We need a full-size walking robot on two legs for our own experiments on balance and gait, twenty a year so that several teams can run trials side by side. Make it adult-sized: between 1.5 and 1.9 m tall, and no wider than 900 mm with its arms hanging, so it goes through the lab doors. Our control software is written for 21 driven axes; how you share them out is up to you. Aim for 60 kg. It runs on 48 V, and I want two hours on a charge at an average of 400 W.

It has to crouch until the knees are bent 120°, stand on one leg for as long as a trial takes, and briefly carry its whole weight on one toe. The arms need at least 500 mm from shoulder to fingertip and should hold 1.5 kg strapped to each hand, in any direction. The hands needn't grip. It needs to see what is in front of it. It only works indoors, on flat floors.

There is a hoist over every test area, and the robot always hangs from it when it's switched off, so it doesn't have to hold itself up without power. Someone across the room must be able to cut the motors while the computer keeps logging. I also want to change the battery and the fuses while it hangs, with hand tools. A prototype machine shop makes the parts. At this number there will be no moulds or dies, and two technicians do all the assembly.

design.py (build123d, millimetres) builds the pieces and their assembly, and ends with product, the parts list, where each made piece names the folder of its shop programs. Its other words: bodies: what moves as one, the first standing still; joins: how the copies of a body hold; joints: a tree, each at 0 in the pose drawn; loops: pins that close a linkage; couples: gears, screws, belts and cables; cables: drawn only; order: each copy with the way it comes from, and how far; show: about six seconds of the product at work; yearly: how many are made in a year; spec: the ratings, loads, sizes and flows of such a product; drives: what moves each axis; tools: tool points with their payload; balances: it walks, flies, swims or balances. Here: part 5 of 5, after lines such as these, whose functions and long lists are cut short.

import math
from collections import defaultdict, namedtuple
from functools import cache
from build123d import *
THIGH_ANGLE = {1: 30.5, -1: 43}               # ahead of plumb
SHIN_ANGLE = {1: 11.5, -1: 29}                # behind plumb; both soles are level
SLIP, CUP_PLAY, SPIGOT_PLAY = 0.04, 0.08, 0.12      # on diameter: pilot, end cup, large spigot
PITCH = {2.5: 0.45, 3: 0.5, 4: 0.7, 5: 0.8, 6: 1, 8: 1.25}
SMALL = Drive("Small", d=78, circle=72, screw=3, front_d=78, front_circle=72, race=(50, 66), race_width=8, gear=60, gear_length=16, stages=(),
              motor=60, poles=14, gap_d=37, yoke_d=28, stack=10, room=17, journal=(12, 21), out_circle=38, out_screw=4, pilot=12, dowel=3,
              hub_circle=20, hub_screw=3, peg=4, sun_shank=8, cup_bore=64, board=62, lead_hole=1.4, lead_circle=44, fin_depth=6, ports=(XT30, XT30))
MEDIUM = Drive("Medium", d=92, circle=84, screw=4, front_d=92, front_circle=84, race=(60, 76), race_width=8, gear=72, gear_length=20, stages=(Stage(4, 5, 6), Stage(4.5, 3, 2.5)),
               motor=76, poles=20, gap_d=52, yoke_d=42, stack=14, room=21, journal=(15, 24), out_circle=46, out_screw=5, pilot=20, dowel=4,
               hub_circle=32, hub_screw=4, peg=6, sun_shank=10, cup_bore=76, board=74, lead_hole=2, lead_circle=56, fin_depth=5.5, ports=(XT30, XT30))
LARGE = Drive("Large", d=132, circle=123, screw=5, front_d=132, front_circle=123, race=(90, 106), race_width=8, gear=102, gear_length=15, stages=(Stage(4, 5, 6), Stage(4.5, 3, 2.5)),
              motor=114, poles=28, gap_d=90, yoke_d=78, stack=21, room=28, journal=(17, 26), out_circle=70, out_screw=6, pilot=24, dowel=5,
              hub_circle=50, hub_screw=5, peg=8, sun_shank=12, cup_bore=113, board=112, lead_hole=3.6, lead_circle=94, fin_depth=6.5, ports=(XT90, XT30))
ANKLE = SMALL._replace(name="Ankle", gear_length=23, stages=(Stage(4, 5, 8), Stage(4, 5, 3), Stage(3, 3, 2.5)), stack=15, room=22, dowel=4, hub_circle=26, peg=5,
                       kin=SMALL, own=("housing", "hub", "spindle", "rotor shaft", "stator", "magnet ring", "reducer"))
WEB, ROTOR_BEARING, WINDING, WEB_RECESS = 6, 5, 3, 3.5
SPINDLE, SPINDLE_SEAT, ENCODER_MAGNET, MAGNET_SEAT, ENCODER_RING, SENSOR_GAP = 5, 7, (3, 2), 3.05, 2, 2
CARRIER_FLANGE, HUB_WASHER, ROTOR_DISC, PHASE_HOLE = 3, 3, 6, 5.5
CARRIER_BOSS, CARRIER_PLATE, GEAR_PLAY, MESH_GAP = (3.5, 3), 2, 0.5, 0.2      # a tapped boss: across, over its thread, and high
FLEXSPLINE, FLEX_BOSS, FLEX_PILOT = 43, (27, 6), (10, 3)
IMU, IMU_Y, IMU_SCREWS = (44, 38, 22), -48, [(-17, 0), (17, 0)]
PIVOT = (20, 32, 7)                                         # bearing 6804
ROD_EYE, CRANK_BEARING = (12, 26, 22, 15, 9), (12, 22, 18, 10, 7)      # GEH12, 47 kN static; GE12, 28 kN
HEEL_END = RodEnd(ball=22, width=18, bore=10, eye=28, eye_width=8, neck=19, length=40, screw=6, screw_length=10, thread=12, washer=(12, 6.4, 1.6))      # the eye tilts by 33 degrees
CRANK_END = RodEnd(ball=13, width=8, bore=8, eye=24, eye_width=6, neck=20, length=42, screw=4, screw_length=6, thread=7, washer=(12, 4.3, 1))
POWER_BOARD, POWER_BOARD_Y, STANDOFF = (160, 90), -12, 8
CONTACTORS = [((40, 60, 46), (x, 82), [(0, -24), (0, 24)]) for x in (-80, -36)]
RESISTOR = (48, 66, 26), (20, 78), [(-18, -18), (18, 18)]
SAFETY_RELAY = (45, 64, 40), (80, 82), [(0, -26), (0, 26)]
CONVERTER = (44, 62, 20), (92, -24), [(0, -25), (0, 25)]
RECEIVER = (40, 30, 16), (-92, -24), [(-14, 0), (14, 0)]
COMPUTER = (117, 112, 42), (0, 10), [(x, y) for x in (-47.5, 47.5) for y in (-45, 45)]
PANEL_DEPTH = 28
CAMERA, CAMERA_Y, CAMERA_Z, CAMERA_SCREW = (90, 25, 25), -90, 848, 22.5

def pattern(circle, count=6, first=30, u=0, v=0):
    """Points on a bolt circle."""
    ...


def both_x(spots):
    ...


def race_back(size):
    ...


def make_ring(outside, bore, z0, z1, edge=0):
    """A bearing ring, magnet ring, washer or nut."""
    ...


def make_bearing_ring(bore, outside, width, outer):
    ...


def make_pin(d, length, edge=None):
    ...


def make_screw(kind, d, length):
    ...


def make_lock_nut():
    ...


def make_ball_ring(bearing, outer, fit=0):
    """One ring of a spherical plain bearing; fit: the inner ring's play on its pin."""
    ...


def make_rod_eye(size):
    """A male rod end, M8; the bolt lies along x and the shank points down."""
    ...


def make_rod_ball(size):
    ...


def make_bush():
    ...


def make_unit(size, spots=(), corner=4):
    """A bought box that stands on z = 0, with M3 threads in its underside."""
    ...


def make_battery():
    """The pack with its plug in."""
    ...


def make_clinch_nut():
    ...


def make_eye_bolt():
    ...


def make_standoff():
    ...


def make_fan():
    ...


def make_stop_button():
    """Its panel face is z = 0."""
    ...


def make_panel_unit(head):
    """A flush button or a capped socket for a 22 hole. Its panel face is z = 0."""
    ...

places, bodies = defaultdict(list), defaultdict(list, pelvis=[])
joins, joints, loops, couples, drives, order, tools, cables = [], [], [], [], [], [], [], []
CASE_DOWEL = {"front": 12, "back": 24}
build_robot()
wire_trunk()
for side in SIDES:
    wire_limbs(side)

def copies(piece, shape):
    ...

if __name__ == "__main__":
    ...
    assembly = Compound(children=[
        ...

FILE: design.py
        *copies("Crank bearing inner ring", make_ball_ring(CRANK_BEARING, False, SLIP)),  # Crank bearing inner ring
        *copies("Pivot washer", make_ring(24, 8.4, 0, 2)),  # Pivot washer
        *copies("Ankle bush", make_bush()),  # Ankle bush
        *copies("Rod eye", make_rod_eye(HEEL_END)),  # Rod eye
        *copies("Rod ball", make_rod_ball(HEEL_END)),  # Rod ball
        *copies("Crank eye", make_rod_eye(CRANK_END)),  # Crank eye
        *copies("Crank ball", make_rod_ball(CRANK_END)),  # Crank ball
        *copies("Crank washer", make_ring(*CRANK_END.washer[:2], 0, CRANK_END.washer[2])),  # Crank washer
        *copies("Battery", make_battery()),  # Battery
        *copies("Contactor", make_unit(CONTACTORS[0][0], CONTACTORS[0][2])),  # Contactor
        *copies("Brake resistor", make_unit(RESISTOR[0], RESISTOR[2])),  # Brake resistor
        *copies("Safety relay", make_unit(SAFETY_RELAY[0], SAFETY_RELAY[2])),  # Safety relay
        *copies("Converter", make_unit(CONVERTER[0], CONVERTER[2])),  # Converter
        *copies("Stop receiver", make_unit(RECEIVER[0], RECEIVER[2])),  # Stop receiver
        *copies("Computer", make_unit(COMPUTER[0], COMPUTER[2])),  # Computer
        *copies("Inertial unit", make_unit(IMU, IMU_SCREWS)),  # Inertial unit
        *copies("Depth camera", make_unit(CAMERA, both_x([(CAMERA_SCREW, 0)]), 11)),  # Depth camera
        *copies("Standoff", make_standoff()),  # Standoff
        *copies("Fan", make_fan()),  # Fan
        *copies("Stop button", make_stop_button()),  # Stop button
        *copies("Stop button nut", make_ring(29, 22, 0, 4, 0.5)),  # Stop button nut
        *copies("Power button", make_panel_unit(3)),  # Power button
        *copies("Reset button", make_panel_unit(3)),  # Reset button
        *copies("Charge socket", make_panel_unit(8)),  # Charge socket
        *copies("Panel nut", make_ring(29, 22, 0, 4, 0.5)),  # Panel nut
        *copies("Eye bolt", make_eye_bolt()),  # Eye bolt
        *copies("Clinch nut", make_clinch_nut()),  # Clinch nut
        *copies("Small rotor bearing outer ring", make_bearing_ring(*SMALL.journal, ROTOR_BEARING, True)),  # Small rotor bearing outer ring
        *copies("Small rotor bearing inner ring", make_bearing_ring(*SMALL.journal, ROTOR_BEARING, False)),  # Small rotor bearing inner ring
        *copies("Medium rotor bearing outer ring", make_bearing_ring(*MEDIUM.journal, ROTOR_BEARING, True)),  # Medium rotor bearing outer ring
        *copies("Medium rotor bearing inner ring", make_bearing_ring(*MEDIUM.journal, ROTOR_BEARING, False)),  # Medium rotor bearing inner ring
        *copies("Large rotor bearing outer ring", make_bearing_ring(*LARGE.journal, ROTOR_BEARING, True)),  # Large rotor bearing outer ring
        *copies("Large rotor bearing inner ring", make_bearing_ring(*LARGE.journal, ROTOR_BEARING, False)),  # Large rotor bearing inner ring
        *copies("Encoder magnet", make_pin(*ENCODER_MAGNET)),  # Encoder magnet
        *copies("Dowel 3x10", make_pin(3, 10, 0.3)),  # Dowel 3x10
        *copies("Dowel 4x10", make_pin(4, 10, 0.4)),  # Dowel 4x10
        *copies("Dowel 5x10", make_pin(5, 10, 0.5)),  # Dowel 5x10
        *copies("Dowel 3x12", make_pin(3, 12, 0.3)),  # Dowel 3x12
        *copies("Dowel 4x12", make_pin(4, 12, 0.4)),  # Dowel 4x12
        *copies("Dowel 5x12", make_pin(5, 12, 0.5)),  # Dowel 5x12
        *copies("Dowel 3x24", make_pin(3, 24, 0.3)),  # Dowel 3x24
        *copies("Dowel 4x24", make_pin(4, 24, 0.4)),  # Dowel 4x24
        *copies("Dowel 5x24", make_pin(5, 24, 0.5)),  # Dowel 5x24
        *copies("Pivot bearing outer ring", make_bearing_ring(*PIVOT, True)),  # Pivot bearing outer ring
        *copies("Pivot bearing inner ring", make_bearing_ring(*PIVOT, False)),  # Pivot bearing inner ring
        *copies("Lock nut", make_lock_nut()),  # Lock nut
        *copies("Ball washer", make_ring(*HEEL_END.washer[:2], 0, HEEL_END.washer[2])),  # Ball washer
        *copies("Screw ISO10642 M5x16", make_screw("ISO10642", 5, 16)),  # Screw ISO10642 M5x16
        *copies("Screw ISO4762 M2.5x12", make_screw("ISO4762", 2.5, 12)),  # Screw ISO4762 M2.5x12
        *copies("Screw ISO4762 M3x12", make_screw("ISO4762", 3, 12)),  # Screw ISO4762 M3x12
        *copies("Screw ISO4762 M3x16", make_screw("ISO4762", 3, 16)),  # Screw ISO4762 M3x16
        *copies("Screw ISO4762 M3x20", make_screw("ISO4762", 3, 20)),  # Screw ISO4762 M3x20
        *copies("Screw ISO4762 M4x10", make_screw("ISO4762", 4, 10)),  # Screw ISO4762 M4x10
        *copies("Screw ISO4762 M4x12", make_screw("ISO4762", 4, 12)),  # Screw ISO4762 M4x12
        *copies("Screw ISO4762 M4x14", make_screw("ISO4762", 4, 14)),  # Screw ISO4762 M4x14
        *copies("Screw ISO4762 M4x16", make_screw("ISO4762", 4, 16)),  # Screw ISO4762 M4x16
        *copies("Screw ISO4762 M4x20", make_screw("ISO4762", 4, 20)),  # Screw ISO4762 M4x20
        *copies("Screw ISO4762 M4x30", make_screw("ISO4762", 4, 30)),  # Screw ISO4762 M4x30
        *copies("Screw ISO4762 M5x12", make_screw("ISO4762", 5, 12)),  # Screw ISO4762 M5x12
        *copies("Screw ISO4762 M5x16", make_screw("ISO4762", 5, 16)),  # Screw ISO4762 M5x16
        *copies("Screw ISO4762 M5x20", make_screw("ISO4762", 5, 20)),  # Screw ISO4762 M5x20
        *copies("Screw ISO4762 M5x25", make_screw("ISO4762", 5, 25)),  # Screw ISO4762 M5x25
        *copies("Screw ISO4762 M5x30", make_screw("ISO4762", 5, 30)),  # Screw ISO4762 M5x30
        *copies("Screw ISO4762 M5x35", make_screw("ISO4762", 5, 35)),  # Screw ISO4762 M5x35
        *copies("Screw ISO4762 M6x16", make_screw("ISO4762", 6, 16)),  # Screw ISO4762 M6x16
        *copies("Screw ISO4762 M6x20", make_screw("ISO4762", 6, 20)),  # Screw ISO4762 M6x20
        *copies("Screw ISO7380 M3x5", make_screw("ISO7380", 3, 5)),  # Screw ISO7380 M3x5
        *copies("Screw ISO7380 M3x6", make_screw("ISO7380", 3, 6)),  # Screw ISO7380 M3x6
        *copies("Screw ISO7380 M3x8", make_screw("ISO7380", 3, 8)),  # Screw ISO7380 M3x8
        *copies("Screw ISO7380 M3x10", make_screw("ISO7380", 3, 10)),  # Screw ISO7380 M3x10
        *copies("Screw ISO7380 M3x16", make_screw("ISO7380", 3, 16)),  # Screw ISO7380 M3x16
        *copies("Screw ISO7380 M3x20", make_screw("ISO7380", 3, 20)),  # Screw ISO7380 M3x20
        *copies("Screw ISO7380 M3x25", make_screw("ISO7380", 3, 25)),  # Screw ISO7380 M3x25
        *copies("Screw ISO7380 M4x6", make_screw("ISO7380", 4, 6)),  # Screw ISO7380 M4x6
        *copies("Screw ISO7380 M4x10", make_screw("ISO7380", 4, 10)),  # Screw ISO7380 M4x10
        *copies("Screw ISO7380 M4x12", make_screw("ISO7380", 4, 12)),  # Screw ISO7380 M4x12
        *copies("Screw ISO7380 M4x20", make_screw("ISO7380", 4, 20)),  # Screw ISO7380 M4x20
        *copies("Screw ISO7380 M4x25", make_screw("ISO7380", 4, 25)),  # Screw ISO7380 M4x25
        *copies("Screw ISO7380 M5x12", make_screw("ISO7380", 5, 12)),  # Screw ISO7380 M5x12
        *copies("Screw ISO7380 M5x20", make_screw("ISO7380", 5, 20)),  # Screw ISO7380 M5x20
        *copies("Screw ISO7380 M6x10", make_screw("ISO7380", 6, 10)),  # Screw ISO7380 M6x10
        *copies("Screw ISO7380 M8x16", make_screw("ISO7380", 8, 16)),  # Screw ISO7380 M8x16
        *copies("Screw TAPPING 2.9x13", make_screw("TAPPING", 2.9, 13)),  # Screw TAPPING 2.9x13
        *copies("Screw TAPPING 2.9x22", make_screw("TAPPING", 2.9, 22)),  # Screw TAPPING 2.9x22
        *copies("Screw TAPPING 4.8x16", make_screw("TAPPING", 4.8, 16)),  # Screw TAPPING 4.8x16
    ])


def made(name, material, finish):
    return {"folder": name.lower().replace(" ", "_"), "material": material, "finish": finish}


def female(d, spots, z0, z1):
    return [{"male": False, "d": d, "pitch": PITCH.get(d, 1), "from": [*at, z0], "to": [*at, z1]} for at in spots]


def male(d, z0, z1):
    return [{"male": True, "d": d, "pitch": PITCH.get(d, 1), "from": [0, 0, z0], "to": [0, 0, z1]}]


def bought(what, finish, grams, material="steel", **more):
    return {"bought": what, "finish": finish, "material": material, "grams": grams, **more}


def hub_threads(size):
    front, back = (CARRIER_BOSS[1], -CARRIER_FLANGE) if size.stages else (-HUB_WASHER, -HUB_WASHER - FLEX_BOSS[1])
    return female(size.hub_screw, pattern(size.hub_circle, 3, 60), race_back(size) + front, race_back(size) + back)


ALLOY, SHEET_ALLOY, NYLON = "aluminium 7075-T6", "aluminium 5052-H32", "PA12"
BLACK, WHITE, DARK = "#1b1b1e anodised", "#f0eef0 paint", "#26242e paint"
MADE = {
    "Breastplate": (NYLON, WHITE),
    "Back cover": (NYLON, WHITE),
    "Battery door": (NYLON, WHITE),
    "Left rib shell": (NYLON, WHITE),
    "Right rib shell": (NYLON, WHITE),
    "Belt": (NYLON, WHITE),
    "Belt back": (NYLON, WHITE),
    "Helmet": (NYLON, WHITE),
    "Left hip cap": (NYLON, WHITE),
    "Right hip cap": (NYLON, WHITE),
    "Roll cap": (NYLON, WHITE),
    "Thigh shell A": (NYLON, WHITE),
    "Thigh shell B": (NYLON, WHITE),
    "Left shin shell": (NYLON, WHITE),
    "Right shin shell": (NYLON, WHITE),
    "Shoe": (NYLON, WHITE),
    "Left shoulder cap": (NYLON, WHITE),
    "Right shoulder cap": (NYLON, WHITE),
    "Left sleeve": (NYLON, WHITE),
    "Right sleeve": (NYLON, WHITE),
    "Left elbow cover": (NYLON, WHITE),
    "Right elbow cover": (NYLON, WHITE),
    "Left cuff": (NYLON, WHITE),
    "Right cuff": (NYLON, WHITE),
    "Hand": (NYLON, WHITE),
    "Collar": (NYLON, DARK),
    "Chest band": (NYLON, DARK),
    "Left flank": (NYLON, DARK),
    "Right flank": (NYLON, DARK),
    "Visor": ("resin", "#08080a smoked plastic"),
    "Crown": (NYLON, "#08080a paint"),
    "Pelvis back": (ALLOY, BLACK),
    "Pelvis front": (ALLOY, BLACK),
    "Deck": (ALLOY, BLACK),
    "Belt bracket": (ALLOY, BLACK),
    "Cradle": (ALLOY, BLACK),
    "Yaw arm": (ALLOY, BLACK),
    "Hip plate": (ALLOY, BLACK),
    "Outer thigh": (ALLOY, BLACK),
    "Inner thigh": (ALLOY, BLACK),
    "Knee crank": (ALLOY, BLACK),
    "Crank cheek": (ALLOY, BLACK),
    "Knee rod": (ALLOY, BLACK),
    "Left shin": (ALLOY, BLACK),
    "Right shin": (ALLOY, BLACK),
    "Ankle crank": (ALLOY, BLACK),
    "Ankle block": (ALLOY, BLACK),
    "Foot plate": (ALLOY, BLACK),
    "Cage base": (ALLOY, BLACK),
    "Cage side": (ALLOY, BLACK),
    "Cage roof": (ALLOY, BLACK),
    "Cage brace": ("aluminium 6061-T6", BLACK),
    "Neck": (ALLOY, BLACK),
    "Shoulder bracket": (ALLOY, BLACK),
    "Shoulder yoke": (ALLOY, BLACK),
    "Upper arm": (ALLOY, BLACK),
    "Elbow fork": (ALLOY, BLACK),
    "Forearm": ("aluminium 6061-T6", "#77767c anodised"),
    "Long ankle rod": (ALLOY, BLACK),
    "Short ankle rod": (ALLOY, BLACK),
    "Knee shaft": ("alloy steel 42CrMo4", "blackened steel"),
    "Heel shaft": ("alloy steel 42CrMo4", "blackened steel"),
    "Crank stud": ("alloy steel 42CrMo4", "blackened steel"),
    "Ankle cross": ("alloy steel 42CrMo4", "blackened steel"),
    "Ankle pin cap": ("stainless steel 304", "stainless steel"),
    "Sole": ("rubber NR", "black rubber"),
    "Battery pad": ("foam", "black rubber"),
    "Battery keeper": (ALLOY, BLACK),
    "Battery liner": ("acetal (POM)", "black plastic"),
    "Shelf": (SHEET_ALLOY, "aluminium"),
    "Battery strap": (SHEET_ALLOY, "aluminium"),
    "Camera bracket": (SHEET_ALLOY, "aluminium"),
    "Power board": ("FR4", "green plastic"),
    "Hub washer": ("stainless steel 303", "stainless steel"),
    "Small housing": (ALLOY, BLACK),
    "Small front ring": (ALLOY, BLACK),
    "Small hub": (ALLOY, BLACK),
    "Small end cup": (ALLOY, BLACK),
    "Small rotor shaft": (ALLOY, "aluminium"),
    "Small cover": (ALLOY, BLACK),
    "Small spindle": ("stainless steel 303", "stainless steel"),
    "Small driver board": ("FR4", "green plastic"),
    "Medium housing": (ALLOY, BLACK),
    "Medium front ring": (ALLOY, BLACK),
    "Medium hub": (ALLOY, BLACK),
    "Medium end cup": (ALLOY, BLACK),
    "Medium rotor shaft": (ALLOY, "aluminium"),
    "Medium cover": (ALLOY, BLACK),
    "Medium spindle": ("stainless steel 303", "stainless steel"),
    "Medium driver board": ("FR4", "green plastic"),
    "Large housing": (ALLOY, BLACK),
    "Large front ring": (ALLOY, BLACK),
    "Large hub": (ALLOY, BLACK),
    "Large end cup": (ALLOY, BLACK),
    "Large rotor shaft": (ALLOY, "aluminium"),
    "Large cover": (ALLOY, BLACK),
    "Large spindle": ("stainless steel 303", "stainless steel"),
    "Large driver board": ("FR4", "green plastic"),
    "Ankle housing": (ALLOY, BLACK),
    "Ankle hub": (ALLOY, BLACK),
    "Ankle rotor shaft": (ALLOY, "aluminium"),
    "Ankle spindle": ("stainless steel 303", "stainless steel"),
    "Yaw housing": (ALLOY, BLACK),
    "Yaw front ring": (ALLOY, BLACK),
    "Yaw hub": (ALLOY, BLACK),
    "Yaw spindle": ("stainless steel 303", "stainless steel"),
    "Slow housing": (ALLOY, BLACK),
    "Slow spindle": ("stainless steel 303", "stainless steel"),
    "Roll housing": (ALLOY, BLACK),
    "Roll rotor shaft": (ALLOY, "aluminium"),
    "Roll spindle": ("stainless steel 303", "stainless steel"),
}
# Motors, planetary reducers and lip seals are ordered to these sizes, and all reducers with this mounting
# Gear teeth, balls and rollers are left out, and a pair of plugs is drawn as one with its socket
BOUGHT = {
    "Camera grip": bought("slit cord grip grommet for a 15 hole in 2 sheet, one cable of 5", "black rubber", 1.5, "rubber EPDM"),
    "Roof grip": bought("slit cord grip grommet for a 15 hole in 8 plate, one cable of 5", "black rubber", 3, "rubber EPDM"),
    "Base grip": bought("slit cord grip grommet for a 26 hole, two cables of 9 and two of 5", "black rubber", 7, "rubber EPDM"),
    "Sleeve grip": bought("slit cord grip grommet for a 15 hole, one cable of 5", "black rubber", 2, "rubber EPDM"),
    "Cable clip 5": bought("nylon P-clip cable clamp, bore 5", "black plastic", 0.5, "PA6"),
    "Cable clip 9": bought("nylon P-clip cable clamp, bore 9", "black plastic", 0.7, "PA6"),
    "Cable clip 10": bought("nylon P-clip cable clamp, bore 10", "black plastic", 0.7, "PA6"),
    "Cable clip 18": bought("nylon P-clip cable clamp, bore 18", "black plastic", 1, "PA6"),
    "Grommet": bought("cable grommet 26 x 32 x 2", "black rubber", 2, "rubber EPDM"),
    "Peg grommet": bought("rubber grommet 6 x 12 x 2", "black rubber", 1, "rubber EPDM"),
    "Small stator": bought("frameless brushless motor 60 x 10, 48 V, 7000 rpm, 0.3 N m rated, 0.75 N m peak", "copper", 135),
    "Small magnet ring": bought("frameless brushless motor 60 x 10, 48 V, 7000 rpm, 0.3 N m rated, 0.75 N m peak", "steel", 32),
    "Small output bearing outer ring": bought("crossed roller bearing RA5008 50 x 66 x 8", "steel", 44),
    "Small output bearing inner ring": bought("crossed roller bearing RA5008 50 x 66 x 8", "steel", 36),
    "Small seal": bought("rotary lip seal 54 x 60 x 4", "black rubber", 3, "rubber NBR"),
    "Small shim": bought("precision shim washer 50 x 55 x 0.5, from a set in steps of 0.02", "steel", 1.6),
    "Small encoder ring": bought("ring magnet 15 x 2 with 14 poles, as many as the motor, for the rotor encoder", "steel", 2),
    "Medium stator": bought("frameless brushless motor 76 x 14, 48 V, 3600 rpm, 1.25 N m rated, 6 N m peak", "copper", 270),
    "Medium magnet ring": bought("frameless brushless motor 76 x 14, 48 V, 3600 rpm, 1.25 N m rated, 6 N m peak", "steel", 72),
    "Medium output bearing outer ring": bought("crossed roller bearing RA6008 60 x 76 x 8", "steel", 49),
    "Medium output bearing inner ring": bought("crossed roller bearing RA6008 60 x 76 x 8", "steel", 41),
    "Medium seal": bought("rotary lip seal 64 x 70 x 4", "black rubber", 3, "rubber NBR"),
    "Medium shim": bought("precision shim washer 60 x 65 x 0.5, from a set in steps of 0.02", "steel", 1.9),
    "Medium encoder ring": bought("ring magnet 18 x 2 with 20 poles, as many as the motor, for the rotor encoder", "steel", 2),
    "Large stator": bought("frameless brushless motor 114 x 21, 48 V, 3850 rpm, 5 N m rated, 14 N m peak", "copper", 680),
    "Large magnet ring": bought("frameless brushless motor 114 x 21, 48 V, 3850 rpm, 5 N m rated, 14 N m peak", "steel", 235),
    "Large output bearing outer ring": bought("crossed roller bearing RA9008 90 x 106 x 8", "steel", 64),
    "Large output bearing inner ring": bought("crossed roller bearing RA9008 90 x 106 x 8", "steel", 56),
    "Large seal": bought("rotary lip seal 94 x 100 x 4", "black rubber", 5, "rubber NBR"),
    "Large shim": bought("precision shim washer 90 x 95 x 0.5, from a set in steps of 0.02", "steel", 2.9),
    "Large encoder ring": bought("ring magnet 20 x 2 with 28 poles, as many as the motor, for the rotor encoder", "steel", 2),
    "Encoder magnet": bought("disc magnet 3 x 2, magnetised across its diameter", "steel", 0.1),
    "Ankle stator": bought("frameless brushless motor 60 x 15, 48 V, 4000 rpm, 0.7 N m rated, 2.2 N m peak", "copper", 190),
    "Ankle magnet ring": bought("frameless brushless motor 60 x 15, 48 V, 4000 rpm, 0.7 N m rated, 2.2 N m peak", "steel", 48),
    "Roll stator": bought("frameless brushless motor 76 x 18, 48 V, 2800 rpm, 1.6 N m rated, 7.7 N m peak", "copper", 340),
    "Roll magnet ring": bought("frameless brushless motor 76 x 18, 48 V, 2800 rpm, 1.6 N m rated, 7.7 N m peak", "steel", 93),
    "Yaw output bearing outer ring": bought("crossed roller bearing RB6013 60 x 90 x 13", "steel", 165),
    "Yaw output bearing inner ring": bought("crossed roller bearing RB6013 60 x 90 x 13", "steel", 135),
    "Small circular spline": bought("flat strain wave gear set size 17 with Oldham coupling, 100:1, 16 N m rated, 37 N m peak", "steel", 62),
    "Small wave generator": bought("flat strain wave gear set size 17 with Oldham coupling, 100:1, 16 N m rated, 37 N m peak", "steel", 48),
    "Small flexspline": bought("flat strain wave gear set size 17 with Oldham coupling, 100:1, 16 N m rated, 37 N m peak", "steel", 38, threads=hub_threads(SMALL)),
    "Slow ring gear": bought("three-stage planetary reducer 72, 36:1, 192 N m peak", "steel", 170),
    "Slow sun": bought("three-stage planetary reducer 72, 36:1, 192 N m peak", "steel", 155),
    "Slow carrier": bought("three-stage planetary reducer 72, 36:1, 192 N m peak", "steel", 230, threads=hub_threads(MEDIUM)),
    "Roll ring gear": bought("three-stage planetary reducer 72, 64:1, 192 N m peak", "steel", 170),
    "Roll sun": bought("three-stage planetary reducer 72, 64:1, 192 N m peak", "steel", 170),
    "Roll carrier": bought("three-stage planetary reducer 72, 64:1, 192 N m peak", "steel", 230, threads=hub_threads(MEDIUM)),
    "Fast ring gear": bought("two-stage planetary reducer 72, 18:1, 96 N m peak", "steel", 120),
    "Fast sun": bought("two-stage planetary reducer 72, 18:1, 96 N m peak", "steel", 75),
    "Fast carrier": bought("two-stage planetary reducer 72, 18:1, 96 N m peak", "steel", 160, threads=hub_threads(MEDIUM)),
    "Large ring gear": bought("two-stage planetary reducer 102, 18:1, 227 N m peak", "steel", 120),
    "Large sun": bought("two-stage planetary reducer 102, 18:1, 227 N m peak", "steel", 145),
    "Large carrier": bought("two-stage planetary reducer 102, 18:1, 227 N m peak", "steel", 350, threads=hub_threads(LARGE)),
    "Ankle ring gear": bought("three-stage planetary reducer 60, 48:1, 90 N m peak", "steel", 120),
    "Ankle sun": bought("three-stage planetary reducer 60, 48:1, 90 N m peak", "steel", 90),
    "Ankle carrier": bought("three-stage planetary reducer 60, 48:1, 90 N m peak", "steel", 130, threads=hub_threads(ANKLE)),
    "Drive socket": bought("XT30(2+2) power and CAN socket with plug, 15 A lasting, 30 A peak", "#e0b020 plastic", 3.5, "PA6"),
    "Feed socket": bought("XT90(2+2) power and CAN socket with right-angle plug, 45 A lasting, 90 A peak", "black plastic", 18, "PA6"),
    "Gap pad": bought("thermal gap pad 22 x 66 x 3, 6 W/mK", "grey rubber", 13, "silicone rubber"),
    "Dowel 6x16": bought("hardened dowel pin ISO 8734 6 x 16", "steel", 3.5),
    "Knee pin": bought("hardened dowel pin ISO 8734 12 x 32", "steel", 28),
    "Crank pin": bought("hardened dowel pin ISO 8734 12 x 40", "steel", 35),
    "Ankle roll pin": bought("hardened dowel pin ISO 8734 10 x 60", "steel", 37),
    "Ankle pitch pin": bought("hardened pull dowel ISO 8735 10 x 22", "steel", 11),
    "Knee bearing outer ring": bought("sealed needle bearing NA4904-2RS, 20 x 37 x 18", "steel", 56),
    "Knee bearing inner ring": bought("sealed needle bearing NA4904-2RS, 20 x 37 x 18", "steel", 24),
    "Knee washer": bought("PTFE-faced thrust washer 26 x 44 x 1.5", "bronze", 11),
    "Rod bearing outer ring": bought("PTFE-lined spherical plain bearing GEH12C, 12 x 26 x 15", "steel", 12),
    "Rod bearing inner ring": bought("PTFE-lined spherical plain bearing GEH12C, 12 x 26 x 15", "steel", 23),
    "Crank bearing outer ring": bought("PTFE-lined spherical plain bearing GE12C, 12 x 22 x 10", "steel", 7),
    "Crank bearing inner ring": bought("PTFE-lined spherical plain bearing GE12C, 12 x 22 x 10", "steel", 9),
    "Pivot washer": bought("large washer ISO 7093 M8", "stainless steel", 6),
    "Ankle bush": bought("flanged sintered bronze bush 10 x 14 x 10", "bronze", 6, "sintered bronze"),
    "Rod eye": bought("high-angle rod end M8, bore 10", "steel", 27, threads=male(8, -HEEL_END.neck, -HEEL_END.length)),
    "Rod ball": bought("high-angle rod end M8, bore 10", "steel", 30),
    "Crank eye": bought("PTFE-lined rod end SA8C, ISO 12240-4, M8, bore 8", "steel", 26, threads=male(8, -CRANK_END.neck, -CRANK_END.length)),
    "Crank ball": bought("PTFE-lined rod end SA8C, ISO 12240-4, M8, bore 8", "steel", 4),
    "Crank washer": bought("large washer ISO 7093 M4", "stainless steel", 0.8),
    "Battery": bought("lithium-ion pack 13S, 48 V 18 Ah 864 Wh, with protection board, thermistor, 80 A fuse, remote switch input and AS150U socket with right-angle plug", "black plastic", 4800, "ABS V0"),
    "Contactor": bought("DC contactor 100 A, 48 V coil, with precharge and mirror contact", "black plastic", 210, "PBT-GF30", threads=female(3, CONTACTORS[0][2], 0, 8)),
    "Brake resistor": bought("aluminium-clad resistor 1.5 ohm 100 W, 5 kJ in one stop, with a thermostat that opens at 100 C", "#c8a040 anodised", 115, "aluminium", threads=female(3, RESISTOR[2], 0, 8)),
    "Safety relay": bought("two-channel safety relay 48 V, with cross-fault detection, monitored reset and signal output", "#e0b020 plastic", 140, "PA6", threads=female(3, SAFETY_RELAY[2], 0, 8)),
    "Converter": bought("DC-DC converter 48 V to 12 V, 120 W", "aluminium", 110, "aluminium", threads=female(3, CONVERTER[2], 0, 8)),
    "Stop receiver": bought("wireless emergency stop receiver 48 V, two relays 2 A", "#e0b020 plastic", 35, "ABS", threads=female(3, RECEIVER[2], 0, 8)),
    "Computer": bought("control computer 12 V 60 W, six CAN FD ports", "dark grey paint", 620, "aluminium", threads=female(3, COMPUTER[2], 0, 8)),
    "Inertial unit": bought("inertial measurement unit, USB 5 V", "#d06a1e paint", 55, "aluminium", threads=female(3, IMU_SCREWS, 0, 8)),
    "Depth camera": bought("stereo depth camera with flat front glass, USB 5 V", "#08080a paint", 72, "aluminium", threads=female(3, both_x([(CAMERA_SCREW, 0)]), 0, 8)),
    "Standoff": bought("hexagon spacer M3 x 8", "brass", 1.3, "brass", threads=female(3, [(0, 0)], 0, STANDOFF)),
    "Fan": bought("fan 60 x 15, 48 V 2 W", "black plastic", 35, "PBT-GF30"),
    "Stop button": bought("emergency stop button 22 mm, 2 NC, 6 A", "#c0281e plastic", 45, "PA6", threads=male(22, 0, -36)),
    "Stop button nut": bought("ring nut M22 x 1", "black plastic", 2, "PA6", threads=female(22, [(0, 0)], 0, 4)),
    "Power button": bought("latching push button 22 mm, 48 V 1 A", "stainless steel", 25, "stainless steel", threads=male(22, 0, -PANEL_DEPTH)),
    "Reset button": bought("push button 22 mm, 1 NO, 48 V 1 A", "#2050b0 plastic", 15, "PA6", threads=male(22, 0, -PANEL_DEPTH)),
    "Charge socket": bought("touch-proof charge socket 22 mm with cap, 60 V 15 A", "black plastic", 20, "PA6", threads=male(22, 0, -PANEL_DEPTH)),
    "Panel nut": bought("ring nut M22 x 1", "black plastic", 2, "PA6", threads=female(22, [(0, 0)], 0, 4)),
    "Eye bolt": bought("lifting eye bolt DIN 580 M8, 140 kg", "zinc steel", 50, threads=male(8, 0, -13)),
}
STANDARD = {
    "Small rotor bearing outer ring": "BEARING 6801",
    "Small rotor bearing inner ring": "BEARING 6801",
    "Medium rotor bearing outer ring": "BEARING 6802",
    "Medium rotor bearing inner ring": "BEARING 6802",
    "Large rotor bearing outer ring": "BEARING 6803",
    "Large rotor bearing inner ring": "BEARING 6803",
    "Clinch nut": "CLINCH M4",
    "Dowel 3x10": "ISO2338 3x10",
    "Dowel 4x10": "ISO2338 4x10",
    "Dowel 5x10": "ISO2338 5x10",
    **{f"Dowel {d}x{long}": f"ISO2338 {d}x{long}" for d in (3, 4, 5) for long in CASE_DOWEL.values()},
    "Pivot bearing outer ring": "BEARING 6804",
    "Pivot bearing inner ring": "BEARING 6804",
    "Lock nut": "ISO4035 M8",
    "Ball washer": "ISO7089 M6",
}


def both(joint, left, right=None):
    return {f"left {joint}": left, f"right {joint}": left if right is None else right}


STRIDE = THIGH_ANGLE[-1] - THIGH_ANGLE[1]
FOLD = STRIDE + SHIN_ANGLE[-1] - SHIN_ANGLE[1]


def stance(left, right):
    return {**both("hip pitch", -left * STRIDE, (1 - right) * STRIDE), **both("knee", left * FOLD, (right - 1) * FOLD),
            **both("ankle pitch", left * (STRIDE - FOLD), (1 - right) * (FOLD - STRIDE))}


show = [
    {"move": {**stance(0, 0), **both("shoulder roll", 12)}, "seconds": 0.5},
    {"move": {**stance(1.4, 0), **both("shoulder pitch", 25, -35), **both("elbow", 10, -30), "left hip roll": 6, "left hip yaw": 15, "left ankle roll": -6, "waist": 10}, "seconds": 0.8},
    {"move": {**stance(0, 0), **both("shoulder pitch", 0), **both("elbow", 0), "left hip roll": 0, "left hip yaw": 0, "left ankle roll": 0, "waist": 0}, "seconds": 0.7},
    {"move": {**stance(0, 1.4), **both("shoulder pitch", -35, 25), **both("elbow", -30, 10), "right hip roll": 6, "right hip yaw": 15, "right ankle roll": -6, "waist": -10}, "seconds": 0.8},
    {"move": {**stance(0, 0), **both("shoulder pitch", -30), **both("elbow", -50), "right hip roll": 0, "right hip yaw": 0, "right ankle roll": 0, "waist": 0}, "seconds": 0.7},
    {"move": {"waist": 30, **both("shoulder pitch", -60, -130), **both("shoulder roll", 70, 25), **both("arm twist", 50, -30), **both("elbow", -70, -20)}, "seconds": 1.4},
    {"move": {**stance(0, 1), "waist": 0, **both("shoulder pitch", 0), **both("shoulder roll", 0), **both("arm twist", 0), **both("elbow", 0)}, "seconds": 1.4}]

product = {
    "name": "Full-size bipedal humanoid robot",
    "yearly": 20,
    "pieces": {**{name: made(name, *row) for name, row in MADE.items()}, **BOUGHT, **{name: {"bought": what} for name, what in STANDARD.items()},
               **{name: {"bought": name.removeprefix("Screw "), "finish": "blackened steel"} for name in places if name.startswith("Screw ")}},
    "bodies": dict(bodies), "joins": joins, "joints": joints, "loops": loops, "couples": couples, "drives": drives, "tools": tools,
    "cables": cables, "order": order, "show": show, "balances": True,
    "spec": {"grams": 60000, "volts": 48, "watts": 400, "run_hours": 2}}
